Dear design office,

We run the school equipment tenders for a regional education authority. We want a small wheeled classroom robot, supplied as a kit, that sweeps the floor. Pupils of ten and over build it with hand tools and program it. We expect to take 3,000 kits a year. Bids that meet the requirements are ranked mainly on price, so this is a low-cost product.

It works on hard classroom floors, on dry crumbs and pencil shavings. It should clear a lane at least 90 mm wide and pick up at least half of the crumbs in one pass. Much of the dirt lies along walls, so it must sweep right up to a wall on at least one side. Pupils empty it without tools. It should reach 0.3 m/s and cross floor strips 1.5 mm high.

It must measure the distance to a wall ahead from 0.1 to 1.5 m, and notice a push of 1 N from ahead on either front corner.

It runs on ordinary AA cells (IEC LR6), 6 V nominal, draws no more than 3 W while sweeping, and runs for three hours on one set. Ready to run, it weighs at most 750 g and fits a storage bin 200 mm wide, 160 mm long and 115 mm high.

Schools will add their own parts. It carries 150 g of toy bricks on studs 4.8 mm across and 1.8 mm high, at 8 mm pitch. Our other add-ons use 4 mm rivets, in rows at 14 mm pitch along both sides and 15 mm along the back. Programs come from a laptop through USB-C, and pupils must also be able to start and choose them on the robot itself.

EN 71-1 and EN IEC 62115 apply. Teachers will replace worn parts themselves.

Kind regards,
Equipment purchasing

## Design

Positions are in mm from the floor under the middle of the axle.

**1. Loads at the brief's limits**

- A 750 g robot with 150 g of bricks weighs 0.9 kg × 9.81 = 8.8 N. If the casters carry nothing, each wheel takes 4.4 N.
- On a 1.5 mm strip, a 65 mm wheel has its load 9.8 mm behind the edge. It needs 4.4 N × 9.8 mm = 43 N·mm.

**2. One side brush instead of a roller**

A roller ends at the body's side, 65 mm from the centre. The wheels reach 81 mm, so it would leave at least 16 mm unswept along a wall. Two side brushes would need a fourth motor, and the brief asks for one side only.

I put one brush under the left front corner, 51.5 left and 48.5 ahead of the axle's middle. Its 37 mm radius reaches 88.5 mm out, past the tyre and past the left bumper at 87 mm.

The brush is a star of 0.4 mm PET film with four arms of five bristles. At 120 rpm an arm passes every 0.125 s, which is 25 mm of travel at 0.2 m/s. Its driver limits the torque to 70 N·mm, so a caught finger feels 70 / 37 = 1.9 N.

**3. Getting crumbs into a tray**

The tray hangs 0.8 mm above the floor. A plough wall leads dirt from the right to the brush. The brush's rearward stroke carries it up an EPDM lip and over a sill 2.1 mm above the tray's floor. The lip's free edge is made 0.25 mm too low, so it presses on the floor.

A tongue at the front rises like a ski. Its tip is 2.1 mm clear underneath, so it rides up a strip that the robot meets squarely. It ends 5.8 mm behind the fronts of the bumpers, so a wall meets them first.

Two snap hooks and two pegs hold the tray, and it pulls off by hand.

**4. Wheel drive and balance**

A common right-angle gearmotor is about 70 mm long. Behind the axle it would reach y = 60, beyond the deck's rear edge at 54.8. Ahead, the left one would take the brush motor's place.

I use a 120:1 offset gearmotor with a gearbox 36.5 × 20 × 13.7 mm. It gives 35 N·mm rated and 140 N·mm peak, so the 43 N·mm on a strip is a short overload. Speed is 2 rev/s × π × 65 mm = 0.41 m/s. Encoders hold the two wheels to the same speed.

The shaft runs in the gearbox's plain bores, with the tyre's middle 11 mm outside its face. Each motor sits under a saddle clamp with two ribs that reach the shelf, so two decks share the wheel's load.

The cells lie behind the axle, against the brush motor and controller in front. The front ball caster runs on swept floor behind the plough. The rear one stays 2 mm off the floor, so the driven wheels always bear. Acceleration is held to 0.9 m/s² to keep the nose down.

**5. Feeling and seeing obstacles**

A single bumper bar needs two guides and can jam when one corner is pushed. Two wings, each on its own pin, avoid that and tell the program which side was hit. One moulding, turned over, serves both sides.

One 0.4 N spring holds both wings forward. At the trip angle of 4.5°, a push straight back needs (0.52 N × 17 mm + 0.16 N × 30 mm) / 43.5 mm = 0.3 N. On a wall with a friction of 0.6 the effective arm falls to 23.4 mm, and the push rises to 0.6 N. The wings are polycarbonate, because they must bend in a bump at full speed.

For distance, a 40 kHz ultrasonic sender and receiver look forward from 88 mm above the floor, over the wings.

**6. Three decks that pupils can build**

A moulded chassis would need a mould for a part 129 × 121 mm. Flat 3 mm polycarbonate plates on brass posts need none, and pupils can reach everything as they build. Drives and battery box stand on the base, in a 35 mm space. The bumpers work in the 14 mm space above the shelf, and their four pins also carry the top plate.

A 0.5 mm polypropylene skin closes the sides. At the left front corner the brush motor's cap presses it out by about 0.2 mm. The top plate has the three rows of 4 mm holes.

**7. Controller, power and leads**

The controller stands on the top plate. Its clear cover has 20 brick studs and eight keys, and a USB-C socket opens to the right. Five keyed sockets face the rear, where fingers reach them; only the two wheel plugs are alike. No lead crosses a moving joint, and two cable ties anchor the battery and motor leads.

The drivers limit each wheel to 0.8 A and the brush to 0.43 A. With 0.08 A for logic the peak is 2.1 A, above the holder's 1.5 A resettable fuse. A long stall of all three motors may therefore trip it. The power button cuts every drive.

**8. Making 3,000 a year**

- Decks and caster spacer: routed and drilled from polycarbonate sheet, with no tooling for the many holes. Windows have round corners, as a cutter leaves them.
- Skin: cut on a steel-rule die, formed hot and welded at a 16 mm lap.
- Brush star: laser-cut, since its slits are only 0.4 mm wide, then formed hot.
- Tray, clamps, motor cap, battery box and door, controller shell, eye rings, power cap: moulded ABS with draft and walls mostly near 1.6 mm.
- Hubs: moulded acetal, with a D-bore and crush ribs.
- Wings, controller cover and base: moulded polycarbonate.
- Tyres and key mat: pressed in moulds. Lip: extruded and cut. Bumper pins: turned brass. Bumper spring: coiled from music wire. Circuit boards: etched FR4, 1.6 mm thick.
- Bought: gearmotors, casters, microswitches, transducers, power switch, connectors, cell holder, cells, posts and fasteners.

**9. Building and service**

1. Fix the front caster, motors, clamps, battery box and long posts to the base.
2. Lower the skin over them and screw its two tabs to the clamps.
3. Add the shelf with its switches, pass the wings through the slots, then fit pins and spring.
4. Draw the leads up and screw on the top plate.
5. Screw the finished controller on from below, through holes in the lower decks, and push in the plugs.
6. Add brush, tray, wheels, cells and battery door.

Tray, brush and wheels come off from outside. Cells come out through one door underneath.

**10. Check against the brief**

- Size: met, 175.5 × 141.5 × 101.3 mm over brush, wings and studs, inside the bin's 200 × 160 × 115 mm.
- Mass: to be tested by weighing. I estimate 630 g.
- Lane of 90 mm: met. It is 123 mm from tray wall to bristle tip, but the tongue pushes taller crumbs out to the right, so I count 100 mm.
- Half of the crumbs in one pass: to be tested; I estimate two thirds. Part of the plough lies only 18° off the axle's line, so damp crumbs may stick there, and dry ones whose friction on it exceeds tan 18° = 0.32; the plough must then slant more. Pencil shavings are to be tested too, as big curls may tumble over its 11.5 mm high top.
- Sweeping to a wall: met on the left side only.
- Emptying without tools: met.
- Speed of 0.3 m/s: met, 0.41 m/s running free. At the rated torque, a quarter of the peak, it is still 0.75 × 0.41 = 0.31 m/s.
- Strips of 1.5 mm: missed at a sharp slant, to be tested head-on. The tongue covers a square approach only, and elsewhere the tray's edge is just 0.8 mm up. All its hard front edges have to slope up underneath to more than 1.5 mm, and its 1 mm floor has to be thicker under the lip, where only 0.8 + 1 − 1.5 = 0.3 mm would be left. Still to be worked out are the slopes' height, as the tray tilts when one wheel is up on a strip, and the lip's ramp and sill over the thicker floor. Fine crumbs may slip under the slopes, so pick-up must be tested with them, and so must the soft lip's way over a strip, since it stays down on the floor.
- Distance measurement: to be tested.
- 1 N on a corner: to be tested. I estimate up to 0.9 N with the pads' friction. The wings slide on a shelf of their own material, polycarbonate, and may drag more than that, so the push must be tested. The middle 48 mm of the front has no bumper and relies on the ultrasonic pair.
- 3 W: to be tested. Running free, (3 × 0.08 + 0.08) A × 6 V = 1.9 W, which leaves 0.18 A for the drag of bristles, lip and casters.
- Three hours: missed at 3 W, to be tested at less. 6 V × 2.4 Ah / 3 W = 4.8 h nominal, but alkaline cells give only about 1.5 Ah at this current, at 1.2 V each: 4.8 V × 1.5 Ah / 3 W = 2.4 h. It has to sweep on 2.4 W or less, more slowly if need be.
- Bricks: met, with studs 4.8 mm across and 1.8 mm high at 8 mm pitch; 150 g is only 1.5 N on the cover. Rivets: hole size and pitches met, room underneath not shown. One hole of each side row has its centre 7.5 mm from a bumper pin's, and the pin's 8 mm hexagon would leave only about 1 mm between them, too little for a rivet that spreads wide. So the top 5 mm of the pins is turned down to 6 mm across, which leaves 7.5 − 2 − 3 = 2.5 mm. The last hole of each side row is tighter, 7.1 mm from a rear post: 7.1 − 2 − 3.2 = 1.9 mm. The buyer must tell us how wide the rivets spread.
- USB-C and keys: met.
- Hand tools and repair: met for the first build, with the inserts, soldering and the lip's glue done before packing. A worn lip is replaced with its tray. Tapping screws and crush ribs lose grip if the kit is rebuilt often. How often is a question for the buyer; if tests show too few rebuilds, the bosses need inserts and the kit spare hubs.
- EN 71-1 and EN IEC 62115: to be tested. The cells sit behind a door with two captive screws. Acrylic decks could crack in a fall from a desk, and the broken edges cut a child. So the decks are polycarbonate, which costs more and must be routed, as a laser chars it.
- Price: not costed.

The model that follows doesn't yet have the tray's slopes and thicker floor. They hold up its release to schools.

design.py (build123d, millimetres) builds the pieces and their assembly, and ends with product, the parts list, where each made piece names the folder of its shop programs. Its other words: bodies: what moves as one, the first standing still; joins: how the copies of a body hold; joints: a tree, each at 0 in the pose drawn; holds_by: the pair that keeps a setting, or hand, or load; stops: copies that meet at the end of a range; followers: pushed along until they touch; rolls: how it runs on the floor; springs: their two ends; cables: drawn only; order: each copy with the way it comes from, and how far; show: about six seconds of the product at work; along: threaded on before the wire is fixed; bends: pressed aside as the other moves; in_place: wound, tied or threaded where it sits; limbs: a latch, tab or flap that bends as part of its piece; yearly: how many are made in a year; spec: the ratings, loads, sizes and flows of such a product; drives: what moves each axis; tools: tool points with their payload. Part 1 of 3:

FILE: design.py
"""Wheeled floor-sweeping classroom robot. It faces -y, its left side is +x, the origin is on the floor under the axle."""
import math

from build123d import *


LOW = (Align.CENTER, Align.CENTER, Align.MIN)
HIGH = (Align.CENTER, Align.CENTER, Align.MAX)
BEHIND = (Align.CENTER, Align.MAX, Align.CENTER)
SIDES = (-1, 1)  # right, left
DRAFT = 0.6
SHUT_DRAFT = 3
WALL = 1.6
LEAD_IN = 0.3
M3_CLEAR = 3.4
M3_INSERT = 4
PEG_D, PEG_L, PEG_HOLE_D = 2.8, 2.6, 3  # pegs that set the mouldings on the base plate
PILOT_29, BOSS_29 = 2.35, 6  # for 2.9 mm tapping screws
PILOT_22, BOSS_22, CLEAR_22 = 1.75, 4.4, 2.4  # for 2.2 mm tapping screws


def both(*points):
    """Each point on the right side and on the left."""
    return [(side * x, y) for x, y in points for side in SIDES]


def slope(angle):
    return math.tan(math.radians(angle))


def polar(centre, radius, angle):
    return (centre[0] + radius * math.cos(math.radians(angle)), centre[1] + radius * math.sin(math.radians(angle)))


# Skin and decks
BODY_W, BODY_FRONT, BODY_REAR, BODY_R = 130, -67, 56, 24
FILM, FOLD_R = 0.5, 1
SKIN_LOW, SKIN_TOP = 18.5, 77.5
SKIN_LAP, LAP_GAP = 16, 0.05  # welded lap at the rear
SLOT_LOW, SLOT_TOP, SLOT_X, SLOT_Y = 59.5, 65.3, 21, -27.5
SKIN_HOLE_D, SKIN_HOLE_Y, SKIN_HOLE_Z = 4, -35.5, (29, 43)
NOTCH_W, NOTCH_TOP, TAB_W, TAB_Z, TAB_SCREW_X, TAB_END_X = 20, 54, 12, 51, 55.5, 50.5  # behind the wheels
PLATE, PLATE_GAP = 3, 0.2
LONG_POST, SHORT_POST, POST_AF, POST_THREAD = 35, 14, 5.5, 6
TOP_Z = SKIN_TOP - PLATE
SHELF_TOP = TOP_Z - SHORT_POST
SHELF_Z = SHELF_TOP - PLATE
BASE_TOP = SHELF_Z - LONG_POST
BASE_Z = BASE_TOP - PLATE
FRONT_POSTS, STOP_POSTS, MID_POSTS, REAR_POSTS = both((10, -50)), both((48.5, -31.2)), both((21, 3)), both((50, 40))
LONG_POSTS = FRONT_POSTS + STOP_POSTS + REAR_POSTS
GRID_D = 4
SIDE_ROW_X, SIDE_ROW_Y, SIDE_ROW_PITCH, SIDE_ROW_N = 55, -7, 14, 7
REAR_ROW_Y, REAR_ROW_PITCH, REAR_ROW_N = 46, 15, 7
INNER_HOLES = both((48.5, 13), (48.5, -28.5))
SHELF_HOLES = both((17, -59))
CABLE_WINDOW, CABLE_WINDOW_Y, PLUG_WINDOW, PLUG_WINDOW_Y = (26, 14), 0.5, (54, 8), 21  # in the shelf, and in the top plate behind the controller
TIES, TIE_SPAN, TIE_W, TIE_T, TIE_ROOM, TIE_HEAD = both((8, 12.5)), 9, 2.5, 1, 2.8, (4.5, 4.5, 3.5)  # cable ties anchor the leads to the shelf
MOUNTS, ACCESS_D = both((14, -21)), 7  # controller screws and the driver's way to them

# Gearmotor: 120:1 offset mini plastic gearmotor with a 3 mm D-shaft
GEAR_L, GEAR_W, GEAR_T, MOTOR_DEPTH, CAN_L = 36.5, 20, 13.7, 27.4, 11.5
GEAR_END = GEAR_L - GEAR_W / 2
LUG_W, LUG_L, LUG_T, STRAP_W, STRAP_L = 24.8, 10.4, 3.2, 22.4, 7.5
CAN_X = GEAR_END - CAN_L / 2
SHAFT_D, SHAFT_FLAT, SHAFT_OUT, SHAFT_IN, COLLAR_D, COLLAR_H = 3, 1, 9.7, 12, 5, 0.4
BORE_PLAY, CRUSH, CRUSH_RIB_R = 0.06, 0.2, 0.4  # hubs and cap grip by ribs that yield 0.2 across the bore
TAG_L, TAG_Y = 3.3, 5
ENCODER_GAP, ENCODER_T, ENCODER_L, ENCODER_CAP_D, ENCODER_CAP_H = 1.5, 1.6, 19, 11.4, 3.4  # its board takes the motor's tags, and a cap shuts the magnet in
LEAD_END = (4, 14, 3)  # where the six-way lead is fixed to the encoder's board
MOTOR_X, AXLE_Z = 62.5, BASE_TOP + GEAR_W / 2
LUG_WINDOW, LUG_WINDOW_X = (19.5, 11.4), 43.5

# Motor clamps
CLAMP_L, CLAMP_PLAY, FOOT_L, FOOT_T, CLAMP_BOSS_H = 24, 0.05, 9.6, 2, 8
CLAMP_SCREW_X, CLAMP_SCREW_Y, GUSSET_T, GUSSET_H = 42, 6, 1.2, 14
CLAMP_PEG_X, CLAMP_PEG_Y, BOSS_SLOT_W = 47, 10, 8.2
PROP_Y, PROP_T = 8.4, 1.4  # two ribs pass the wheel's load up to the shelf
CAP_SCREW_U, CAP_SCREW_V, CAP_PLAY = 9, 13.3, 0.1
CAP_PEG_U, CAP_PEG_V, CAP_FOOT = 30, 9, (6, 23)

# Wheels
TYRE_D, TYRE_W, TYRE_EDGE_D, TYRE_EDGE_R, TYRE_X, TYRE_STRETCH = 65, 15, 60.6, 0.8, 73.5, 1
RIM_D, RIM_W = 54, 8
RIM_GROOVE, RIM_GROOVE_W = 1, 1.8
WEB_T, SPOKE_W, SPOKE_SKIN, POCKET_R = 2, 8, 2, 1
SPOKE_LEDGE, SPOKE_LEDGE_DEPTH, SPOKE_ROOT_R = 0.6, 0.8, 2
SPOKE_HOLE_D, SPOKE_HOLE_R = 4.2, (14.5, 22)
EYELET_D, EYELET_BORE, EYELET_R, EYELET_H = 9.6, 7.2, 19.5, 2
HUB_RECESS_D, HUB_RECESS_DEPTH = 9.6, 2.5
HUB_BOSS_D, HUB_BOSS_X, SPOKE_CORE_FROM = 7, 63.4, 7
HUB_SEAT = MOTOR_X + SHAFT_OUT - TYRE_X  # the bore is blind, and its floor stops on the shaft's end

# Brush
BRUSH_AT, BRUSH_R, BRUSH_ARMS = (51.5, -48.5), 37, 4
BRISTLES, BRISTLE_W, BRISTLE_GAP, STAR_T = 5, 0.8, 0.4, 0.4
ARM_W = BRISTLES * BRISTLE_W + (BRISTLES - 1) * BRISTLE_GAP
STAR_Z, STAR_FLAT_R, KNEE_R, KNEE_ANGLE, SWEEP_R, TIP_ANGLE, SLIT_FROM = 13, 6, 1.3, 64, 16, 8, 9
KNEE_SET = 4  # degrees by which the free arms are bent further, so that the tips press on the floor
ARM_LIFTS = (0, 6.5, 0, 0)
STAR_D, STAR_BORE, STAR_SCREW_R = 15.5, 5, 4.8
BRUSH_HUB_D, BRUSH_BOSS_H, BRUSH_NECK_D, BRUSH_NECK_H, BRUSH_HOLE_D = 14.6, 4.6, 6, 8, 7.5
BRUSH_NOSE_D, BRUSH_NOSE_L = 4.8, 1.8  # centres the star
BRUSH_SEAT = BASE_TOP - SHAFT_OUT - STAR_Z - STAR_T  # the bore's floor stops on the shaft's end
STAR_SCREW_ANGLE = 45
STAR_SCREWS = [polar((0, 0), STAR_SCREW_R, angle) for angle in (STAR_SCREW_ANGLE, STAR_SCREW_ANGLE + 180)]

# Dust pan. A plough wall leads dirt to the brush, whose rearward stroke sweeps it up a rubber lip and over its sill into the tray.
PAN_RIGHT, PAN_FRONT, PAN_Z, PAN_NOSE_R = -34.5, -60.5, 0.8, 8
PAN_T, TONGUE_T, PAN_WALL = 1, 1.2, 1.4  # the floor, the tongue, and the walls at their roots
PAN_FLOOR = PAN_Z + PAN_T
TONGUE_W, TONGUE_L, TONGUE_ANGLE, TONGUE_R = 11.5, 28.5, -42, 4.5  # its tip stays behind the wings, also when they are at their stops
TONGUE_RISE = 2.6  # degrees: like a ski, it lifts the pan over floor edges up to 2 high, if the robot meets them squarely
PAN_LEFT, PAN_REAR, PAN_BEND_R, BULKHEAD_Y = 57.2, 10.8, 2, -12.75
PLOUGH_FROM, PLOUGH_KNEE, PLOUGH_TOP, PLOUGH_SET = -56, (-15, -35), 11.5, 3.6
LOW_WALL_TOP, LOW_WALL_END = 3.5, -8  # the bristles leave over the front of the left wall, and are down again before they pass the tyre
LIP_AT, LIP_ANGLE, LIP_L = polar(BRUSH_AT, BRUSH_R + 2.5, 141), -15, 33.5  # its right front corner lies just outside the bristles' circle
LIP_W, LIP_EDGE, LIP_RAMP, LIP_SEAT, LIP_SILL = 10, 0.25, 8.4, 6, 3.9  # the sill stands 2.1 above the tray's floor
LIP_PRESS = 0.25  # by which the free edge hangs below the floor, so that it presses on it
HOOK_W, HOOK_BARB, HOOK_LAND, HOOK_TIP, HOOK_PLAY, HOOK_LEAD, HOOK_WINDOW = 7, 0.8, 0.4, 0.9, 0.1, 30, (11, 3)  # the pan pulls off to be emptied
HOOKS = [((0, BULKHEAD_Y - PAN_WALL / 2), 180), ((22, PAN_REAR), 0)]  # on a wall's outer face, and the way it looks
HOOK_LEAN = (BASE_TOP - HOOK_PLAY - PAN_FLOOR) * slope(DRAFT)
PAN_PEGS = [(PAN_RIGHT + PAN_WALL / 2, 2), (33.5, PAN_REAR - PAN_WALL / 2)]

# Bumpers; the sizes are those of the right one
WING_CENTRE, WING_R, LOBE_R, LOBE_ANGLE, THROAT_R, THROAT_ANGLE = (-53.5, -49), 34.5, 12.5, 197, 13, 6
LOBE_CENTRE = polar(WING_CENTRE, WING_R - LOBE_R, LOBE_ANGLE)
THROAT_CENTRE = polar(LOBE_CENTRE, LOBE_R + THROAT_R, THROAT_ANGLE)
WING_HOLES, WING_HOLE_D = [(-71.5, -70.5), (-59, -76)], 4.5
ROSE_BORE, ROSE_R, ROSE_N = 7, 7, 8
# A wall pushes on a 43.5 arm, and drags on one of 33.5. The switch trips at 4.5 degrees, by estimate under 0.5 N, or 0.9 N on a wall with a friction of 0.6; polycarbonate on polycarbonate may drag more.
PIVOT, STOP_AT, SWING = FRONT_POSTS[0], STOP_POSTS[0], 6.5
STOP_R, STOP_ANGLE = math.dist(PIVOT, STOP_AT), math.degrees(math.atan2(STOP_AT[1] - PIVOT[1], STOP_AT[0] - PIVOT[0]))
FINGER_X, FINGER_FRONT, FINGER_Y, FINGER_R, FINGER_FROM = -57.5, -43.5, -24.5, 4, -33
EYE_R, TAIL_X, TAIL_Y, TAIL_FROM = 6, -7, -29, -22
PAD_H, PAD_RIM, SKID_AT, SKID_D = 0.8, 1.8, (-32, -58), 3  # the wing slides on pads, on either face
JOURNAL_D, JOURNAL_PLAY, JOURNAL_L = 6, 0.3, PLATE + 2 * PAD_H + 0.25
STOP_PLAY = 1.2  # across the curved slot: only its ends touch the pin
PIN_AF, PIN_STUD, PIN_TAP, PIN_DRILL, TAP_DRILL_D = 8, 8, 6, 7, 2.5  # each bumper pin is also a post for the top plate
PIN_TOP_D, PIN_TOP_L = 6, 5  # slimmer than the hexagon, so that a rivet has room beside it
WING_Z = SHELF_TOP + PAD_H
BUMPER_PINS = FRONT_POSTS + STOP_POSTS
SPRING_Y, SPRING_D, SPRING_WIRE, SPRING_COILS, SPRING_FREE = -33, 4.4, 0.3, 14, 19  # one spring between the two tails, 0.4 N as fitted
SPRING_TAB_W, SPRING_TAB_L = 2, 2
SPRING_L, SPRING_Z = -2 * TAIL_X, WING_Z + PLATE / 2
SWITCH_L, SWITCH_H, SWITCH_T, SWITCH_PITCH, SWITCH_HOLE_D, SWITCH_HOLE_Y = 19.8, 9.5, 6.4, 9.5, 2.4, 2.9  # subminiature microswitch
LEVER_AT, LEVER_L, LEVER_W, LEVER_T, LEVER_PIN, TERMINAL_L, TERMINAL_PITCH = (-7.25, 11.4), 17, 4, 0.4, 1.2, 3.8, 8
# The switch trips with its lever's tip 8.8 +- 0.8 from the holes. The wing holds it at 11.2, and at its stop at 7.6.
LEVER_ANGLE, LEVER_BOTTOM = 8.5, -5.5
LEVER_TIP = polar(polar(LEVER_AT, LEVER_L, LEVER_ANGLE), LEVER_T / 2, LEVER_ANGLE + 90)
SWITCH_X, SWITCH_Y = 30.5, FINGER_Y + LEVER_TIP[1]
SWITCH_SCREWS = both(*[(SWITCH_X + side * SWITCH_PITCH / 2, SWITCH_Y - SWITCH_HOLE_Y) for side in SIDES])

BALL_D, CASTER_H, CASTER_D, CASTER_PITCH, CASTER_FLANGE_T, CASTER_EAR_D, CASTER_SKIRT = 12, 16.5, 16, 22, 1.5, 8, 4
FRONT_CASTER, REAR_CASTER_Y, SPACER_W = (-24, -30), 39, 10  # the front one runs behind the pan's plough, on swept floor
CASTER_POCKET, CASTER_SINK = (31, 17), 1  # the rear ball stays 2 above the floor, so that the wheels always bear

# Battery: four IEC LR6 cells
CELL_D, CELL_L, CELL_PITCH, TROUGH_D, TROUGH_MOUTH = 14.3, 50.3, 15.2, 14.7, 13.5
HOLDER, HOLDER_END, HOLDER_PLAY, BATTERY_Y = (58, 31.5, 29.8), 1.5, 0.4, 32
BAY = (HOLDER[0] + 2 * HOLDER_PLAY + 0.6, HOLDER[1] + 2 * HOLDER_PLAY + 0.6)
DOOR_T, DOOR_LAP, DOOR_RIB_H, DOOR_EAR_W = 2, 2.2, 5, 10
DOOR_SCREW_Y = 6  # off the middle, so that the door goes on one way only
DOOR_SCREW_L, NECK_D, NECK_L, INSERT_SINK = 10, 2.3, 6.6, 1  # captive screws: a clip on the neck keeps each in the door
CLIP_D, CLIP_T, CLIP_MOUTH, CLIP_HOLE_D = 6, 0.6, 1.94, 7
HOLDER_Z, REAR_CASTER_Z = BASE_Z + DOOR_RIB_H, BASE_Z - DOOR_T + CASTER_SINK
BOX_ROOM_H = HOLDER_Z + HOLDER[2] + 0.2 - BASE_TOP
EAR_X, BOX_SCREW_Y, BOX_PEG_Y, BOX_CORNER_R, INSERT_BOSS, INSERT_L = 36.5, -11, -3, 0.5, 7.4, 4
LEAD_SLOT_X, LEAD_SLOT_W, LEAD_SLOT_H, LEAD_NOTCH = -25, 3.6, 24, (6, 2)  # the leads follow the holder out through slot and notch

# Controller; heights are from the top plate
CTRL_W, CTRL_FRONT, CTRL_SEAM, CTRL_REAR, CTRL_H, CTRL_WALL = 74, -65, -30.5, 11.5, 22, 1.8
SHELL_R, SHELL_EDGE_R, COVER_R, COVER_EDGE_R, RIM_H, SEAM_GAP = 6, 1.2, 1.5, 0.6, 3, 0.15
DECK_W, DECK_FRONT, DECK_CORNER, DECK_T = 70.4, -58.5, 4, 1.5
STUD_D, STUD_H, STUD_PITCH, STUD_FIELD, STUD_ROWS = 4.8, 1.8, 8, (24, -9), 5  # toy brick studs
STUD_CORE_D = 2.6
CHANNEL_W, CHANNEL_FRONT, CHANNEL_DEPTH = 26, -38, 3
KEY, KEY_R, KEY_PITCH, KEY_Y, KEY_TOP, KEY_PLAY = 6.4, 1, (9, 8.2), -19.6, 22.2, 0.3
KEYS = [(side * KEY_PITCH[0] / 2, KEY_Y + (1.5 - row) * KEY_PITCH[1]) for side in SIDES for row in range(4)]
MAT, MAT_T, PLUNGER_D, MAT_LEG_X, KEY_SWITCH_H = (23, 34.6), 1, 3, 9.8, 2.9
KEY_TILT = 11  # degrees, 1 mm: 0.4 of gap over the switch, its 0.25 of travel, and 0.3 of tolerance
MAT_LEGS = both(*[(MAT_LEG_X, KEY_Y + row * KEY_PITCH[1]) for row in (-1, 0, 1)])
BUTTON_AT, BUTTON_HOLE_D, BUTTON_D, BUTTON_SINK = (-26, -42), 8.6, 8, 1.2
BUTTON_CROWN = 1.1  # a finger presses the crown 0.9 below the cover to work the latch
BUTTON_FLANGE_D, BUTTON_FLANGE_T, BUTTON_FLANGE_PLAY = 9.8, 0.9, 0.6  # the cover keeps the cap in
GRILLE_AT, GRILLE_HOLE_D, GRILLE_PITCH, SOUND_HOLE_D = (26, -42), 1.1, 2.2, 10
HEADER_Y, HEADER_WINDOW_W, HEADER_WINDOW_TOP = -6.5, 14.5, 11.8
USB_SLOT_Y, USB_SLOT_W, USB_SLOT_LOW, USB_SLOT_TOP = -24.2, 5.6, 6.3, 17.8
POST_RIB_Y, POST_RIB = -19, (1.6, 1.1)  # inside the wall, between the two windows
REAR_WINDOW_W, REAR_WINDOW_TOP = 54.2, 13.2  # for the sockets
EYE_X, EYE_Z, BARREL_D, BARREL_FRONT, EYE_MOUTH_D, EYE_LIP = 16, 10.5, 20, -72.2, 15.5, 1
LID_DROP, LID_ANGLE, LID_T, BARREL_DRAFT, BARREL_EDGE_R = 4.7, 27, 1, 1.2, 0.6
RING_D, RING_BORE, RING_FLANGE_T = 15.1, 11.6, 1
SONAR_D, SONAR_L, SONAR_SEAT_D = 16, 12, 16.65  # 16 mm 40 kHz transducer
SONAR_FRONT = BARREL_FRONT + EYE_LIP + RING_FLANGE_T
FLOOR_T, FLOOR_FRONT, FLOOR_W, RIM_WALL, LEDGE, LEDGE_GAP, HEAD_HOLE_D = 2, -55.5, 69.6, 2.4, 1.4, 0.3, 6.4
GATE_ROOM = 0.6  # in front of the floor, for its gate mark
BOARD_T, BOARD_Z, BOARD_W, BOARD_FRONT, BOARD_REAR, BOARD_R, BOARD_HOLE_D = 1.6, 5, 69.2, -52, 9.1, 1, 3.2
BOARD_TOP = BOARD_Z + BOARD_T
REAR_BOSSES, FRONT_BOSSES, WELL_D, WELL_BORE, WELL_DEPTH, PC_PILOT = both((30.7, 5.1)), both((18, -47.5)), 8.6, 6, 3.2, 2.4
SONAR_BOARD, SONAR_BOARD_Y, SONAR_SCREW_X = (64, 16), SONAR_FRONT + SONAR_L, 28.5

# Connectors and the power switch
PIN_PITCH, PIN, PIN_L, LINK_SOCKET_L = 2.54, 0.64, 6, 8.5  # 2.54 mm headers
LINK_Y, LINK_Z = SONAR_BOARD_Y + BOARD_T, BOARD_TOP + PIN_PITCH / 2
HEADER_X = -28.5
USB_BODY, USB_X, USB_Y = (7.35, 3.26, 8.94), -36.6, -25  # USB Type-C receptacle; it stands upright, on a small board of its own
USB_BOARD, USB_OVERHANG, USB_HEADER_X = (21, 10.8), 1.2, -20.2
USB_BOARD_X, USB_FACE_Y, USB_Z = USB_X + USB_OVERHANG + USB_BOARD[0] / 2, USB_Y + USB_BODY[1] / 2, BOARD_TOP + USB_BOARD[1] / 2
ELBOW = 1.5  # from a right-angle header's body to its row of pads
POWER_BODY, POWER_STEM, POWER_TRAVEL, POWER_GRIP, POWER_NECK_D = (5.8, 5.8, 6.5), (2, 2.5, 3.3), 2, 2.3, 5  # latched on
PH, XH = (2, 4.8, 7.6), (2.5, 6.1, 11.5)  # JST PH and XH, side entry: pitch, height, length
SOCKET_WALL, PLUG_IN, PLUG_OUT, PLUG_GRIP, SOCKET_MOUTH_Y = 0.6, 4.8, 2, 0.04, 11.3
WHEEL_SOCKET_X, BATTERY_SOCKET_X, BUMPER_SOCKET_X, BRUSH_SOCKET_X = 19.6, -7.9, 0.8, 8.7  # along the rear edge; only the wheels' two are alike


# ---------------------------------------------------------------- decks and skin
def deck_outline():
    inset, rear = FILM + PLATE_GAP, BODY_REAR - FILM - LAP_GAP
    with BuildSketch() as outline:
        with Locations((0, (BODY_FRONT + rear) / 2)):
            RectangleRounded(BODY_W - 2 * inset, rear - BODY_FRONT - 2 * inset, BODY_R - inset)
    return outline.sketch


def make_top_plate():
    with BuildPart() as plate:
        extrude(deck_outline(), PLATE)
        with Locations(*both((SIDE_ROW_X, SIDE_ROW_Y))), GridLocations(0, SIDE_ROW_PITCH, 1, SIDE_ROW_N):
            Hole(GRID_D / 2)
        with Locations((0, REAR_ROW_Y)), GridLocations(REAR_ROW_PITCH, 0, REAR_ROW_N, 1):
            Hole(GRID_D / 2)
        with Locations(*INNER_HOLES):
            Hole(GRID_D / 2)
        with Locations(*FRONT_POSTS, *MID_POSTS, *MOUNTS):
            Hole(M3_CLEAR / 2)
        with BuildSketch(), Locations((0, PLUG_WINDOW_Y)):
            RectangleRounded(*PLUG_WINDOW, PLATE / 2)
        extrude(amount=PLATE, mode=Mode.SUBTRACT)
    return plate.part


def make_shelf():
    with BuildPart() as plate:
        extrude(deck_outline(), PLATE)
        with Locations(*LONG_POSTS, *MID_POSTS):
            Hole(M3_CLEAR / 2)
        with Locations(*SWITCH_SCREWS):
            Hole(SWITCH_HOLE_D / 2)
        with Locations(*TIES), GridLocations(TIE_SPAN, 0, 2, 1):
            Hole(PEG_HOLE_D / 2)
        with Locations(*SHELF_HOLES):
            Hole(GRID_D / 2)
        with Locations(*MOUNTS):
            Hole(ACCESS_D / 2)
        with BuildSketch(), Locations((0, CABLE_WINDOW_Y)):
            RectangleRounded(*CABLE_WINDOW, PLATE / 2)
        extrude(amount=PLATE, mode=Mode.SUBTRACT)
    return plate.part


CLAMP_SCREWS = both((CLAMP_SCREW_X, -CLAMP_SCREW_Y), (CLAMP_SCREW_X, CLAMP_SCREW_Y))
CAP_SCREWS = [(BRUSH_AT[0] - CAP_SCREW_U, BRUSH_AT[1] + side * CAP_SCREW_V) for side in SIDES]
BOX_SCREWS, DOOR_SCREWS = both((EAR_X, BATTERY_Y + BOX_SCREW_Y)), both((EAR_X, BATTERY_Y + DOOR_SCREW_Y))
FRONT_CASTER_SCREWS, REAR_CASTER_SCREWS = [(FRONT_CASTER[0], FRONT_CASTER[1] + side * CASTER_PITCH / 2) for side in SIDES], both((CASTER_PITCH / 2, REAR_CASTER_Y))
PEG_HOLES = [*both((CLAMP_PEG_X, -CLAMP_PEG_Y), (CLAMP_PEG_X, CLAMP_PEG_Y), (EAR_X, BATTERY_Y + BOX_PEG_Y)),
             *[(BRUSH_AT[0] - CAP_PEG_U, BRUSH_AT[1] + side * CAP_PEG_V) for side in SIDES], *PAN_PEGS]
HOOK_PLACES = [Location(at, way) for at, way in HOOKS]


def make_base_plate():
    with BuildPart() as plate:
        extrude(deck_outline(), PLATE)
        with Locations(*LONG_POSTS, *CLAMP_SCREWS, *CAP_SCREWS, *BOX_SCREWS, *FRONT_CASTER_SCREWS):
            Hole(M3_CLEAR / 2)
        with Locations(*PEG_HOLES):
            Hole(PEG_HOLE_D / 2)
        with Locations(*DOOR_SCREWS):
            Hole(CLIP_HOLE_D / 2)
        with Locations(*MOUNTS):
            Hole(ACCESS_D / 2)
        with Locations(BRUSH_AT):
            Hole(BRUSH_HOLE_D / 2)
        with BuildSketch():
            with Locations((0, BATTERY_Y)):
                RectangleRounded(*BAY, PLATE / 2)
            with Locations((LEAD_SLOT_X, BATTERY_Y - BAY[1] / 2)):
                RectangleRounded(LEAD_NOTCH[0], 2 * LEAD_NOTCH[1], PLATE / 2)
            with Locations(*both((LUG_WINDOW_X, -CAN_X))):
                RectangleRounded(*LUG_WINDOW, PLATE / 2)
            with Locations(*HOOK_PLACES), Locations((0, HOOK_LEAN + HOOK_PLAY - HOOK_WINDOW[1] / 2)):
                SlotOverall(*HOOK_WINDOW)
        extrude(amount=PLATE, mode=Mode.SUBTRACT)
    return plate.part


def strip(points, radius, thickness):
    """The section of a film or wall whose middle runs through the points."""
    with BuildSketch() as section:
        with BuildLine():
            FilletPolyline(*points, radius=radius)
        trace(line_width=thickness)
    return section.sketch


def make_skin():
    x, front, rear = (BODY_W - FILM) / 2, BODY_FRONT + FILM / 2, BODY_REAR - FILM / 2
    under = rear - FILM - LAP_GAP
    band = strip([(SKIN_LAP / 2, under), (-x, under), (-x, front), (x, front), (x, rear), (-SKIN_LAP / 2, rear)], BODY_R - FILM / 2, FILM)
    with BuildPart() as skin:
        extrude(Plane.XY.offset(SKIN_LOW) * band, SKIN_TOP - SKIN_LOW, dir=(0, 0, 1))
        with Locations(*[(side * (SLOT_X + BODY_W / 4), SLOT_Y, SLOT_LOW) for side in SIDES]):
            Box(BODY_W / 2, BODY_W, SLOT_TOP - SLOT_LOW, align=(Align.CENTER, Align.MAX, Align.MIN), mode=Mode.SUBTRACT)
        with BuildSketch(Plane.YZ):
            Rectangle(NOTCH_W, NOTCH_TOP, align=(Align.CENTER, Align.MIN))
            with Locations(*[(SKIN_HOLE_Y, z) for z in SKIN_HOLE_Z]):
                Circle(SKIN_HOLE_D / 2)
        extrude(amount=BODY_W, both=True, mode=Mode.SUBTRACT)
        for side in SIDES:
            tab = strip([(side * x, NOTCH_TOP), (side * x, TAB_Z + FILM / 2), (side * TAB_END_X, TAB_Z + FILM / 2)], FOLD_R + FILM / 2, FILM)
            extrude(Plane.XZ * tab, TAB_W / 2, both=True)
        with Locations(*[(side * TAB_SCREW_X, 0, TAB_Z) for side in SIDES]):
            Hole(M3_CLEAR / 2, 2 * FILM)
    return skin.part


def on_lip(along, back):
    """A place in the plan, from the lip's right front corner."""
    return polar(polar(LIP_AT, along, LIP_ANGLE), back, LIP_ANGLE + 90)


def tongue_plane():
    """The tongue's top; x runs along its right edge from the wall."""
    flat = Plane((PAN_RIGHT + PAN_WALL, PAN_FRONT, PAN_Z + TONGUE_T), x_dir=(*polar((0, 0), 1, TONGUE_ANGLE), 0))
    return Plane(flat.location * Rot(0, -TONGUE_RISE, 0))


def hook_outline(reach):
    """A hook's width, narrowing upward, from the wall's inner face to so far beyond its outer one."""
    height = BASE_TOP - HOOK_PLAY + HOOK_BARB + HOOK_LAND + (PAN_WALL + HOOK_BARB - HOOK_TIP) / slope(HOOK_LEAD) - PAN_FLOOR
    with BuildPart() as block:
        with BuildSketch(Plane.XZ.offset(PAN_WALL)), Locations((0, PAN_FLOOR)):
            Trapezoid(HOOK_W + 2 * height * slope(SHUT_DRAFT), height, 90 - SHUT_DRAFT, align=(Align.CENTER, Align.MIN))
        extrude(amount=-PAN_WALL - reach)
    return block.part


def hook():
    """It stands in a wall whose outer face is at y = 0, and bends with it. The barb's underside slopes at 45 degrees, so that a pull frees it."""
    outline, seat, barb = hook_outline(2 * HOOK_BARB), BASE_TOP - HOOK_PLAY, HOOK_LEAN + HOOK_BARB
    top = outline.bounding_box().max.Z
    back = (top - PAN_FLOOR) * slope(DRAFT) - PAN_WALL
    with BuildPart() as catch:
        with BuildSketch(Plane.YZ):
            Polygon((0, PAN_FLOOR), (HOOK_LEAN, seat), (barb, seat + HOOK_BARB), (barb, seat + HOOK_BARB + HOOK_LAND), (back + HOOK_TIP, top), (back, top), (-PAN_WALL, PAN_FLOOR), align=None)
        extrude(amount=HOOK_W, both=True)
        add(outline, mode=Mode.INTERSECT)
    return catch.part


def pan_wall(section, top):
    with BuildPart() as wall:
        with BuildSketch(Plane.XY.offset(PAN_FLOOR)):
            add(section)
        extrude(amount=top - PAN_FLOOR)
        draft(wall.faces() - wall.faces().filter_by(Plane.XY), Plane.XY.offset(PAN_FLOOR), DRAFT)
    return wall.part


def make_dust_pan():
    half = PAN_WALL / 2
    right, left, rear = PAN_RIGHT + half, PAN_LEFT - half, PAN_REAR - half
    apex, seat = on_lip(-half - 0.1, 0), on_lip(-half - 0.1, LIP_SEAT)
    cheek, mouth = (apex[0] - (BULKHEAD_Y - apex[1]) * slope(LIP_ANGLE), BULKHEAD_Y), (left, seat[1] + (left - seat[0]) * slope(LIP_ANGLE))
    root = (PAN_RIGHT + PAN_WALL, PAN_FRONT)
    heel = polar(root, TONGUE_W, TONGUE_ANGLE + 90)
    with BuildSketch() as bulkhead, Locations((right, BULKHEAD_Y)):
        Rectangle(cheek[0] + PAN_WALL - right, PAN_WALL, align=(Align.MIN, Align.CENTER))
    with BuildSketch() as low_wall, Locations(mouth):
        Rectangle(PAN_WALL, LOW_WALL_END + PAN_WALL - mouth[1], align=(Align.CENTER, Align.MIN))
    walls = [(strip([(right, PAN_FRONT), (right, rear), (left, rear), (left, LOW_WALL_END)], PAN_BEND_R, PAN_WALL), BASE_Z), (bulkhead.sketch, BASE_Z),
             (strip([(right, PLOUGH_FROM), PLOUGH_KNEE, apex, cheek], PAN_BEND_R, PAN_WALL), PLOUGH_TOP), (low_wall.sketch, LOW_WALL_TOP)]
    with BuildPart() as peg, Locations((0, 0, PAN_FLOOR)):
        height = BASE_Z + PEG_L - PAN_FLOOR
        Cone(PEG_HOLE_D / 2, PEG_HOLE_D / 2 - height * slope(DRAFT), height, align=LOW)
        chamfer(peg.edges().sort_by(Axis.Z)[-1], 2 * LEAD_IN)
    with BuildPart() as pan:
        with BuildSketch(Plane.XY.offset(PAN_Z)):
            Polygon((right, BULKHEAD_Y), cheek, seat, mouth, (left, rear), (right, rear), align=None)
            Polygon(root, heel, polar(heel, -PLOUGH_SET, TONGUE_ANGLE), (right, PLOUGH_FROM), align=None)
            add([section for section, _ in walls])
            with Locations(*PAN_PEGS):
                Circle(PEG_HOLE_D / 2)
        extrude(amount=PAN_T)
        for section, top in walls:
            add(pan_wall(section, top))
        with Locations(*PAN_PEGS):
            add(peg.part)
        fillet(pan.edges().filter_by(Axis.X).filter_by_position(Axis.Z, BASE_Z - 0.1, BASE_Z + 0.1).sort_by(Axis.Y)[0], PAN_NOSE_R)
        with BuildSketch(tongue_plane()) as tongue:
            Rectangle(TONGUE_L, TONGUE_W, align=(Align.MIN, Align.MIN))
            fillet(tongue.vertices().group_by(Axis.X)[-1], TONGUE_R)
        extrude(amount=TONGUE_T, dir=(0, 0, -1))
        with Locations(*HOOK_PLACES):
            add(hook())
    return pan.part


LIP_SECTION = [(0, -LIP_PRESS), (LIP_SEAT, PAN_FLOOR), (LIP_W, PAN_FLOOR), (LIP_W, LIP_SILL), (LIP_RAMP, LIP_SILL), (0, LIP_EDGE - LIP_PRESS)]


def make_pan_lip():
    """A soft blade, as extruded: the floor bends its feathered edge up. Its thick end is glued on the tray's floor, and is the sill."""
    with BuildPart() as lip:
        with BuildSketch(Plane.YZ):
            Polygon(*LIP_SECTION, align=None)
        extrude(amount=LIP_L)
    return lip.part


def make_cable_tie():
    """Drawn tight through two holes of the shelf, whose top is at z = 0; the tail is cut off."""
    with BuildPart() as tie:
        with BuildSketch(Plane.XZ), Locations((0, (TIE_ROOM - PLATE) / 2)):
            RectangleRounded(TIE_SPAN + TIE_T, PLATE + TIE_ROOM + 2 * TIE_T, TIE_T + LEAD_IN)
            RectangleRounded(TIE_SPAN - TIE_T, PLATE + TIE_ROOM, LEAD_IN, mode=Mode.SUBTRACT)
        extrude(amount=TIE_W / 2, both=True)
        with Locations((0, 0, TIE_ROOM)):
            Box(*TIE_HEAD, align=LOW)
    return tie.part


def make_caster_spacer():
    with BuildPart() as spacer:
        with BuildSketch():
            SlotCenterToCenter(CASTER_PITCH, SPACER_W)
        extrude(amount=PLATE)
        with GridLocations(CASTER_PITCH, 0, 2, 1):
            Hole(M3_CLEAR / 2)
    return spacer.part


# ---------------------------------------------------------------- drives
def core_pins(plane, points, diameter, depth, draft=DRAFT):
    """Cored holes that start on the plane and narrow along its normal."""
    with BuildPart() as pins:
        with BuildSketch(plane), Locations(*points):
            Circle(diameter / 2)
        extrude(amount=depth, taper=draft)
    return pins.part


def pegs_under(points):
    """Pegs that hang from z = 0."""
    with BuildPart() as pegs:
        with Locations(*points):
            Cylinder(PEG_D / 2, PEG_L, align=HIGH)
        chamfer(pegs.edges().group_by(Axis.Z)[0], 2 * LEAD_IN)
    return pegs.part


def d_section(play=0.0):
    """The gearmotor's D-shaft."""
    with BuildSketch() as section:
        Circle((SHAFT_D + play) / 2)
        with Locations((0, SHAFT_FLAT)):
            Rectangle(SHAFT_D + 1, SHAFT_D, align=(Align.CENTER, Align.MIN), mode=Mode.SUBTRACT)
    return section.sketch


def d_bore():
    """The flat carries the torque. Two crush ribs pinch the shaft from its sides, and a third presses it against the flat."""
    with BuildSketch() as bore:
        add(d_section(BORE_PLAY))
        with PolarLocations((SHAFT_D - CRUSH) / 2 + CRUSH_RIB_R, 3, 180, 270):
            Circle(CRUSH_RIB_R, mode=Mode.SUBTRACT)
    return bore.sketch


def make_gearmotor(encoder=False):
    """The shaft points to +z from the gearbox's face, and the motor lies toward +x."""
    with BuildPart() as case:
        with BuildSketch():
            Circle(GEAR_W / 2)
            Rectangle(GEAR_END, GEAR_W, align=(Align.MIN, Align.CENTER))
        extrude(amount=-GEAR_T)
        with Locations((CAN_X, 0, -GEAR_T)):
            Box(LUG_L, LUG_W, LUG_T, align=LOW)
            Box(CAN_L, GEAR_W, MOTOR_DEPTH - GEAR_T, align=HIGH)
            Box(STRAP_L, STRAP_W, MOTOR_DEPTH - GEAR_T, align=HIGH)
        with Locations((CAN_X, -TAG_Y, -MOTOR_DEPTH), (CAN_X, TAG_Y, -MOTOR_DEPTH)):
            Box(1.5, 0.4, TAG_L, align=HIGH)
        if encoder:
            with Locations((GEAR_END - ENCODER_L, 0, -MOTOR_DEPTH - ENCODER_GAP)):
                Box(ENCODER_L, GEAR_W - 1, ENCODER_T, align=(Align.MIN, Align.CENTER, Align.MAX))
            with Locations((GEAR_END - ENCODER_L, 0, -MOTOR_DEPTH - ENCODER_GAP - ENCODER_T)):
                Box(*LEAD_END, align=(Align.MIN, Align.CENTER, Align.MAX))
            with Locations((CAN_X, 0, -MOTOR_DEPTH - ENCODER_GAP - ENCODER_T)):
                Cylinder(ENCODER_CAP_D / 2, ENCODER_CAP_H, align=HIGH)
        Cylinder(COLLAR_D / 2, COLLAR_H, align=LOW)
        Hole(SHAFT_D / 2 + 0.03, SHAFT_IN)
    return case.part


def make_motor_shaft():
    with BuildPart() as shaft:
        Cylinder(SHAFT_D / 2, SHAFT_OUT, align=LOW)
        chamfer(shaft.edges().sort_by(Axis.Z)[-1], LEAD_IN)
        extrude(d_section(), SHAFT_OUT, mode=Mode.INTERSECT)
        Cylinder(SHAFT_D / 2, SHAFT_IN, align=HIGH)
    return shaft.part


def saddle(grow, height, length):
    """A block round the wheel motor's gearbox; it widens downward."""
    lean = height * slope(DRAFT)
    with BuildPart() as block:
        with BuildSketch(Plane.XZ), Locations((-GEAR_T / 2, 0)):
            Trapezoid(GEAR_T + 2 * (grow + lean), height, 90 - DRAFT, align=(Align.CENTER, Align.MIN))
        extrude(amount=length / 2, both=True)
        with BuildSketch(Plane.YZ):
            Trapezoid(length, height, 90 - SHUT_DRAFT, align=(Align.CENTER, Align.MIN))
        extrude(amount=GEAR_L, both=True, mode=Mode.INTERSECT)
    return block.part


def make_motor_clamp():
    """The origin is on the base plate under the gearbox's face; +x points to the wheel."""
    inner, top = -GEAR_T - WALL, GEAR_W + WALL
    screws = [(CLAMP_SCREW_X - MOTOR_X, side * CLAMP_SCREW_Y) for side in SIDES]
    with BuildPart() as clamp:
        add(saddle(WALL, top, CLAMP_L))
        with BuildSketch(), Locations((inner - FOOT_L, 0)):
            RectangleRounded(FOOT_L + 2 * WALL, CLAMP_L - 1, WALL, align=(Align.MIN, Align.CENTER))
        extrude(amount=FOOT_T)
        with BuildSketch(), Locations(*screws):
            Circle(BOSS_29 / 2)
        extrude(amount=CLAMP_BOSS_H, taper=DRAFT)
        with BuildSketch(Plane.XY.offset(top)), Locations((TAB_SCREW_X - MOTOR_X, 0)):
            Circle(BOSS_29 / 2)
        extrude(amount=TAB_Z - BASE_TOP - top, taper=DRAFT)
        with BuildSketch(Plane.XY.offset(top)), Locations((-GEAR_T / 2, 0)), GridLocations(0, 2 * PROP_Y, 1, 2):
            Rectangle(GEAR_T + WALL, PROP_T)
        extrude(amount=LONG_POST - top, taper=DRAFT)
        with BuildPart() as gusset:
            with BuildSketch(Plane.YZ.offset(inner + 1)):
                Trapezoid(GUSSET_T + 0.3, GUSSET_H, 90 - DRAFT, align=(Align.CENTER, Align.MIN))
            extrude(amount=-FOOT_L)
            split(bisect_by=Plane((inner, 0, GUSSET_H), z_dir=(GUSSET_H - FOOT_T, 0, 1 - FOOT_L)))
        add(saddle(CLAMP_PLAY, GEAR_W, 2 * CLAMP_L), mode=Mode.SUBTRACT)
        with BuildSketch(Plane.YZ.offset(-WALL)):
            with BuildLine():
                r, flare = BOSS_SLOT_W / 2, GEAR_W / 2 * slope(SHUT_DRAFT)
                Polyline((-r, GEAR_W / 2), (-r - flare, 0), (r + flare, 0), (r, GEAR_W / 2))
                ThreePointArc((r, GEAR_W / 2), (0, GEAR_W / 2 + r), (-r, GEAR_W / 2))
            make_face()
        extrude(amount=3 * WALL, dir=(1, 0, 0), mode=Mode.SUBTRACT)
        add(core_pins(Plane.XY, screws, PILOT_29, CLAMP_BOSS_H), mode=Mode.SUBTRACT)
        add(core_pins(-Plane.XY.offset(TAB_Z - BASE_TOP), [(TAB_SCREW_X - MOTOR_X, 0)], PILOT_29, TAB_Z - BASE_TOP - top), mode=Mode.SUBTRACT)
        add(pegs_under([(CLAMP_PEG_X - MOTOR_X, side * CLAMP_PEG_Y) for side in SIDES]))
    return clamp.part


def cap_block(grow, height):
    """A block round the brush motor's gearbox and lugs; it widens downward."""
    grow += height * slope(DRAFT)
    with BuildPart() as block:
        with BuildSketch():
            with Locations((GEAR_END / 2 - GEAR_W / 8, 0)):
                SlotCenterToCenter(GEAR_END - GEAR_W / 4, GEAR_W + 2 * grow)
            with Locations((GEAR_END + grow, 0)):
                Rectangle(GEAR_L, GEAR_L, align=(Align.MIN, Align.CENTER), mode=Mode.SUBTRACT)
            with Locations((CAN_X, 0)):
                Rectangle(CAN_L + 2 * grow, LUG_W + 2 * grow)
        extrude(amount=height, taper=DRAFT)
    return block.part


def make_motor_cap():
    """The origin is on the base plate at the brush's axis; +x points to the motor."""
    screws = [(CAP_SCREW_U, side * CAP_SCREW_V) for side in SIDES]
    with BuildPart() as cap:
        add(cap_block(CAP_PLAY + WALL, GEAR_T + WALL))
        with BuildSketch(), Locations(*screws):
            Circle(BOSS_29 / 2)
        extrude(amount=CLAMP_BOSS_H, taper=DRAFT)
        with BuildSketch(), Locations((CAP_PEG_U - 0.5, 0)):
            RectangleRounded(*CAP_FOOT, WALL)
        extrude(amount=WALL)
        add(pegs_under([(CAP_PEG_U, side * CAP_PEG_V) for side in SIDES]))
        add(cap_block(CAP_PLAY, GEAR_T), mode=Mode.SUBTRACT)
        with BuildSketch(Plane.XY.offset(GEAR_T)), Locations((CAN_X, 0)):
            Rectangle(CAN_L + 2 * CAP_PLAY, LUG_W + 2 * CAP_PLAY)
        extrude(amount=WALL, mode=Mode.SUBTRACT)
        add(core_pins(Plane.XY, screws, PILOT_29, CLAMP_BOSS_H), mode=Mode.SUBTRACT)
    return cap.part


def spoke_cores():
    """The hollows in the back of the spokes."""
    length = RIM_D / 2 - WALL - SPOKE_CORE_FROM
    with BuildPart() as cores:
        with BuildSketch(Plane.XY.offset(-WEB_T / 2)), PolarLocations(SPOKE_CORE_FROM + length / 2, 4):
            RectangleRounded(length - 0.4, SPOKE_W - 2 * WALL + 0.4, POCKET_R)
        extrude(amount=(RIM_W + WEB_T) / 2 - SPOKE_SKIN, taper=DRAFT)
    return cores.part


def make_wheel_hub():
    """The axis is z, the outer face looks to +z and the middle of the rim is at z = 0."""
    face, rim, back = RIM_W / 2, RIM_D / 2, HUB_BOSS_X - TYRE_X
    lean = face * slope(DRAFT)
    with BuildPart() as hub:
        with BuildSketch(Plane.XZ):
            Polygon((0, face), (0, back), (HUB_BOSS_D / 2 - 2 * lean, back), (HUB_BOSS_D / 2, -WEB_T / 2), (rim - WALL, -WEB_T / 2), (rim - WALL + lean, -face),
                    (rim - lean, -face), (rim, -RIM_GROOVE_W / 2), (rim - RIM_GROOVE, -RIM_GROOVE_W / 2), (rim - RIM_GROOVE, RIM_GROOVE_W / 2), (rim, RIM_GROOVE_W / 2), (rim - lean, face), align=None)
        revolve()
        for ledge, depth in ((0, SPOKE_LEDGE_DEPTH), (SPOKE_LEDGE, face - WEB_T / 2)):
            with BuildSketch(Plane.XY.offset(face)) as pockets:
                Circle(rim - WALL)
                with PolarLocations(0, 2, angular_range=180):
                    Rectangle(RIM_D, SPOKE_W + 2 * ledge, mode=Mode.SUBTRACT)
                roots, tips = pockets.vertices().group_by(lambda corner: corner.center().length > SPOKE_W)
                fillet(roots, SPOKE_ROOT_R - ledge)
                fillet(tips, POCKET_R)
            extrude(amount=-depth, mode=Mode.SUBTRACT)
        with Locations((0, 0, WEB_T / 2)), PolarLocations(EYELET_R, 4, 45):
            Cylinder(EYELET_D / 2, EYELET_H, align=LOW)
            Cylinder(EYELET_BORE / 2, EYELET_H, align=LOW, mode=Mode.SUBTRACT)
            Hole(SPOKE_HOLE_D / 2)
        add(spoke_cores(), mode=Mode.SUBTRACT)
        for radius in SPOKE_HOLE_R:
            with PolarLocations(radius, 4):
                Hole(SPOKE_HOLE_D / 2)
        with Locations((0, 0, face)):
            Hole(HUB_RECESS_D / 2, HUB_RECESS_DEPTH)
        extrude(Plane.XY.offset(back) * d_bore(), HUB_SEAT - back, dir=(0, 0, 1), mode=Mode.SUBTRACT)
        with Locations((0, 0, back)):
            Cone(SHAFT_D / 2 + LEAD_IN, SHAFT_FLAT - LEAD_IN, SHAFT_D / 2 - SHAFT_FLAT + 2 * LEAD_IN, align=LOW, mode=Mode.SUBTRACT)
    return hub.part


def make_tyre():
    """As moulded: stretched on the rim, its tread stands about 0.3 further out"""
    half, bore, edge = TYRE_W / 2, (RIM_D - TYRE_STRETCH) / 2, TYRE_EDGE_D / 2
    with BuildPart() as tyre:
        with BuildSketch(Plane.XZ) as section:
            with BuildLine():
                Polyline((edge, half), (bore, half), (bore, RIM_GROOVE_W / 2), (bore - RIM_GROOVE, RIM_GROOVE_W / 2),
                         (bore - RIM_GROOVE, -RIM_GROOVE_W / 2), (bore, -RIM_GROOVE_W / 2), (bore, -half), (edge, -half))
                ThreePointArc((edge, -half), (TYRE_D / 2, 0), (edge, half))
            make_face()
            fillet(section.vertices().group_by(Axis.X)[-1], TYRE_EDGE_R)
        revolve()
    return tyre.part


def make_brush_hub():
    with BuildPart() as hub:
        with BuildSketch():
            Circle(BRUSH_HUB_D / 2)
        extrude(amount=WALL)
        with BuildSketch():
            SlotCenterToCenter(2 * STAR_SCREW_R, BOSS_22, rotation=STAR_SCREW_ANGLE)
        extrude(amount=BRUSH_BOSS_H, taper=DRAFT)
        with BuildSketch():
            Circle(BRUSH_NECK_D / 2)
        extrude(amount=BRUSH_NECK_H, taper=DRAFT)
        Cylinder(BRUSH_NOSE_D / 2, BRUSH_NOSE_L, align=HIGH)
        chamfer(hub.edges().group_by(Axis.Z)[0], LEAD_IN)
        extrude(Plane.XY.offset(BRUSH_SEAT) * d_bore(), BRUSH_NECK_H - BRUSH_SEAT, dir=(0, 0, 1), mode=Mode.SUBTRACT)
        with Locations((0, 0, BRUSH_NECK_H)):
            Cone(SHAFT_FLAT - LEAD_IN, SHAFT_D / 2 + LEAD_IN, SHAFT_D / 2 - SHAFT_FLAT + 2 * LEAD_IN, align=HIGH, mode=Mode.SUBTRACT)
        with Locations(*STAR_SCREWS):
            Hole(PILOT_22 / 2)
    return hub.part


def arm_line(lift=0):
    """The middle of a brush arm in its upright plane: flat, down over the knee, and out along the floor. A lifted arm has opened at its knee."""
    knee, sweep, bend, tip = KNEE_R + STAR_T / 2, SWEEP_R + STAR_T / 2, math.radians(KNEE_ANGLE), math.radians(TIP_ANGLE)
    straight_from = STAR_FLAT_R + (knee + sweep) * math.sin(bend) + 2 * STAR_T * math.cos(bend) - sweep * math.sin(tip)
    with BuildLine() as line:
        flat = Line((STAR_FLAT_R - 1, STAR_T / 2), (STAR_FLAT_R, STAR_T / 2))
        down = JernArc(flat @ 1, flat % 1, knee, lift - KNEE_ANGLE)
        drop = PolarLine(down @ 1, 2 * STAR_T + knee * math.radians(lift), direction=down % 1)
        out = JernArc(drop @ 1, drop % 1, sweep, KNEE_ANGLE - TIP_ANGLE)
        PolarLine(out @ 1, (BRUSH_R - straight_from) / math.cos(tip), direction=out % 1)
    return line.line


def brush_arm(lift):
    with BuildPart() as arm:
        with BuildSketch(Plane.XZ):
            trace(arm_line(lift), STAR_T)
        extrude(amount=ARM_W / 2, both=True)
        with Locations((SLIT_FROM, 0)), GridLocations(0, BRISTLE_W + BRISTLE_GAP, 1, BRISTLES - 1):
            Box(BRUSH_R, BRISTLE_GAP, BRUSH_R, align=(Align.MIN, Align.CENTER, Align.CENTER), mode=Mode.SUBTRACT)
    return arm.part


def make_brush_star():
    arms = [brush_arm(lift) for lift in ARM_LIFTS]
    with BuildPart() as star:
        with BuildSketch():
            Circle(STAR_D / 2)
            Rectangle(2 * STAR_FLAT_R, 2 * STAR_FLAT_R, mode=Mode.INTERSECT)
        extrude(amount=STAR_T)
        for count, arm in enumerate(arms):
            add(arm, rotation=(0, 0, count * 360 / BRUSH_ARMS))
        Hole(STAR_BORE / 2)
        with Locations(*STAR_SCREWS):
            Hole(CLEAR_22 / 2)
    return star.part


# ---------------------------------------------------------------- bumpers
def wing_bearings(grow=0.0):
    """The eye on the pivot pin, and the window whose ends stop the wing on the other pin."""
    slack = math.degrees(STOP_PLAY / 2 / STOP_R)
    with BuildLine() as travel:
        CenterArc(PIVOT, STOP_R, STOP_ANGLE + slack, SWING - 2 * slack)
    with BuildSketch() as holes:
        SlotArc(travel.wire(), JOURNAL_D + STOP_PLAY + 2 * grow)
        with Locations(PIVOT):
            Circle((JOURNAL_D + JOURNAL_PLAY) / 2 + grow)
    return holes.sketch

def wing_outline():
    front = PIVOT[1] - EYE_R
    arc_end = 360 + math.degrees(math.asin((front - WING_CENTRE[1]) / WING_R))
    throat_end = math.degrees(math.asin((FINGER_FRONT - THROAT_CENTRE[1]) / THROAT_R))
    eye_end = math.degrees(math.acos((TAIL_X - PIVOT[0]) / EYE_R))
    with BuildSketch() as outline:
        with BuildLine():
            edge = CenterArc(WING_CENTRE, WING_R, LOBE_ANGLE, arc_end - LOBE_ANGLE)
            CenterArc(LOBE_CENTRE, LOBE_R, THROAT_ANGLE, LOBE_ANGLE - THROAT_ANGLE)
            throat = CenterArc(THROAT_CENTRE, THROAT_R, THROAT_ANGLE + 180, throat_end + 180 - THROAT_ANGLE)
            FilletPolyline(throat @ 1, (FINGER_X, FINGER_FRONT), (FINGER_X, FINGER_Y), (FINGER_FROM, FINGER_Y), (TAIL_FROM, TAIL_Y), (TAIL_X, TAIL_Y), radius=FINGER_R)
            eye = CenterArc(PIVOT, EYE_R, -90, eye_end + 90)
            Line((TAIL_X, TAIL_Y), eye @ 1)
            Line(edge @ 1, eye @ 0)
        make_face()
        fillet([outline.vertices().sort_by_distance(corner)[0] for corner in (edge @ 1, throat @ 1, eye @ 1)], FINGER_R / 2)
        with Locations((TAIL_X, SPRING_Y)):
            RectangleRounded(2 * SPRING_TAB_L, SPRING_TAB_W, SPRING_TAB_W / 3)
    return outline.sketch


def make_wing():
    """The right wing; turned over, it is the left one. It bends like a C-spring to take up a bump at full speed."""
    outline, pads, bearings = wing_outline(), wing_bearings(PAD_RIM), wing_bearings()
    with BuildPart() as wing:
        extrude(outline, PLATE, dir=(0, 0, 1))
        draft(wing.faces() - wing.faces().filter_by(Plane.XY), Plane.XY, DRAFT)
        with BuildSketch(Plane.XY.offset(-PAD_H)):
            add(pads)
            with Locations(SKID_AT):
                Circle(SKID_D / 2)
        extrude(amount=PLATE + 2 * PAD_H)
        with BuildSketch(Plane.XY.offset(PLATE + PAD_H)):
            add(bearings)
            with Locations(*WING_HOLES):
                Circle(WING_HOLE_D / 2)
            with Locations(LOBE_CENTRE):
                Circle(ROSE_BORE / 2)
                with PolarLocations(ROSE_R, ROSE_N):
                    Circle(GRID_D / 2)
        extrude(amount=-PLATE - 2 * PAD_H, taper=-DRAFT, mode=Mode.SUBTRACT)
    return wing.part


def make_bumper_pin():
    """Its journal stands on the shelf at z = 0, and its M3 stud screws into the post below."""
    with BuildPart() as pin:
        Cylinder(1.5, PIN_STUD, align=HIGH)
        chamfer(pin.edges().sort_by(Axis.Z)[0], LEAD_IN)
        Cylinder(JOURNAL_D / 2, JOURNAL_L, align=LOW)
        chamfer(pin.faces().filter_by(Plane.XY).sort_by(Axis.Z)[1].outer_wire().edges(), LEAD_IN)
        with BuildSketch(Plane.XY.offset(JOURNAL_L)):
            RegularPolygon(PIN_AF / 2, 6, major_radius=False)
        extrude(amount=SHORT_POST - PIN_TOP_L - JOURNAL_L)
        with Locations((0, 0, SHORT_POST)):
            Cylinder(PIN_TOP_D / 2, PIN_TOP_L, align=HIGH)
        with BuildSketch(Plane.XZ), Locations((0, SHORT_POST)):
            Polygon((0, 0), (1.5, 0), (1.5, -PIN_TAP), (TAP_DRILL_D / 2, -PIN_TAP), (TAP_DRILL_D / 2, -PIN_DRILL), (0, -PIN_DRILL - TAP_DRILL_D / 2 / slope(59)), align=None)
        revolve(mode=Mode.SUBTRACT)
    return pin.part


def make_spring():
    with BuildPart() as spring:
        Cylinder(SPRING_D / 2, SPRING_L, align=LOW)
        Hole(SPRING_D / 2 - SPRING_WIRE)
    return spring.part


def make_switch():
    """The lever is on the +y side, with its tip toward +x."""
    with BuildPart() as body:
        with BuildSketch():
            Rectangle(SWITCH_L, SWITCH_H, align=(Align.CENTER, Align.MIN))
            with Locations((LEVER_AT[0], LEVER_AT[1] + 1)):
                Rectangle(3, 4, align=(Align.CENTER, Align.MAX))
        extrude(amount=SWITCH_T / 2, both=True)
        with Locations((LEVER_AT[0], SWITCH_H + 0.7)):
            Box(4, 4, LEVER_W + 0.2, align=(Align.CENTER, Align.MIN, Align.CENTER), mode=Mode.SUBTRACT)
        with Locations(LEVER_AT):
            Hole(LEVER_PIN / 2 + 0.03)
        with GridLocations(TERMINAL_PITCH, 0, 3, 1):
            Box(0.5, TERMINAL_L, 3, align=(Align.CENTER, Align.MAX, Align.CENTER))
        with Locations((0, SWITCH_HOLE_Y)), GridLocations(SWITCH_PITCH, 0, 2, 1):
            Hole(SWITCH_HOLE_D / 2)
    return body.part


def make_switch_lever():
    with BuildPart() as lever:
        with Locations(Location((*LEVER_AT, 0), LEVER_ANGLE)):
            Box(LEVER_L, LEVER_T, LEVER_W, align=(Align.MIN, Align.CENTER, Align.CENTER))
            Cylinder(LEVER_PIN / 2, SWITCH_T)
    return lever.part


# ---------------------------------------------------------------- casters and battery
def make_caster():
    """The flange's face is at z = 0, and the ball hangs below."""
    with BuildPart() as housing:
        with BuildSketch():
            SlotCenterToCenter(CASTER_PITCH, CASTER_EAR_D)
        extrude(amount=-CASTER_FLANGE_T)
        Cylinder(CASTER_D / 2, CASTER_H - CASTER_SKIRT, align=HIGH)
        chamfer(housing.edges().sort_by(Axis.Z)[0], 1.5)
        with Locations((0, 0, BALL_D / 2 - CASTER_H)):
            Sphere(BALL_D / 2 + 0.05, mode=Mode.SUBTRACT)
        with GridLocations(CASTER_PITCH, 0, 2, 1):
            Hole(M3_CLEAR / 2)
    return housing.part


def make_caster_ball():
    with BuildPart() as ball:
        Sphere(BALL_D / 2)
    return ball.part


CELLS = [(side * CELL_PITCH / 2, level * CELL_PITCH / 2, side * level) for level in SIDES for side in SIDES]  # y, z, the way of the plus pole


def make_cell_holder():
    room = HOLDER[0] - 2 * HOLDER_END
    with BuildPart() as holder:
        Box(*HOLDER)
        fillet(holder.edges().filter_by(Axis.Z), PLATE / 2)
        with BuildSketch(Plane.YZ):
            with Locations(*[(y, z) for y, z, _ in CELLS]):
                Circle(TROUGH_D / 2)
            with Locations(*[(y, 2 * z) for y, z, _ in CELLS]):
                Rectangle(TROUGH_MOUTH, CELL_PITCH)
        extrude(amount=room / 2, both=True, mode=Mode.SUBTRACT)
        for y, z, way in CELLS:
            with Locations(Plane((way * room / 2, y, z), z_dir=(-way, 0, 0))):
                Cylinder(2.5, (room - CELL_L) / 2, align=LOW)
            with Locations(Plane((-way * room / 2, y, z), z_dir=(way, 0, 0))):
                Cone(4.5, 2.5, (room - CELL_L) / 2, align=LOW)
    return holder.part


def make_cell():
    with BuildPart() as cell:
        Cylinder(CELL_D / 2, CELL_L - 1.2, align=LOW)
        chamfer(cell.edges().filter_by(GeomType.CIRCLE), 0.4)
        Cylinder(2.55, CELL_L, align=LOW)
    return cell.part


def box_block(grow, height):
    with BuildPart() as block:
        with BuildSketch():
            RectangleRounded(BAY[0] + 2 * grow, BAY[1] + 2 * grow, PLATE / 2 + grow)
        extrude(amount=height, taper=DRAFT)
        fillet(block.edges().group_by(Axis.Z)[-1], BOX_CORNER_R + grow)
    return block.part


def make_battery_box():
    screws, inserts = both((EAR_X, BOX_SCREW_Y)), both((EAR_X, DOOR_SCREW_Y))
    with BuildPart() as box:
        add(box_block(WALL, BOX_ROOM_H + WALL))
        with BuildSketch(), Locations((0, (BOX_SCREW_Y + 1 + DOOR_SCREW_Y) / 2)):
            RectangleRounded(2 * EAR_X + DOOR_EAR_W, DOOR_EAR_W - 1 + DOOR_SCREW_Y - BOX_SCREW_Y, WALL)
        extrude(amount=FOOT_T)
        add(pegs_under(both((EAR_X, BOX_PEG_Y))))
        for spots, diameter, height in ((screws, BOSS_29, CLAMP_BOSS_H), (inserts, INSERT_BOSS, INSERT_SINK + INSERT_L)):
            with BuildSketch(), Locations(*spots):
                Circle(diameter / 2)
            extrude(amount=height, taper=DRAFT)
        add(box_block(0, BOX_ROOM_H), mode=Mode.SUBTRACT)
        with BuildSketch(Plane.XZ), Locations((LEAD_SLOT_X, 0)):
            Trapezoid(LEAD_SLOT_W + 2 * LEAD_SLOT_H * slope(SHUT_DRAFT), LEAD_SLOT_H, 90 - SHUT_DRAFT, align=(Align.CENTER, Align.MIN))
        extrude(amount=BAY[1], mode=Mode.SUBTRACT)
        add(core_pins(Plane.XY, screws, PILOT_29, CLAMP_BOSS_H), mode=Mode.SUBTRACT)
        with Locations(*inserts):
            Hole(M3_INSERT / 2)
    return box.part
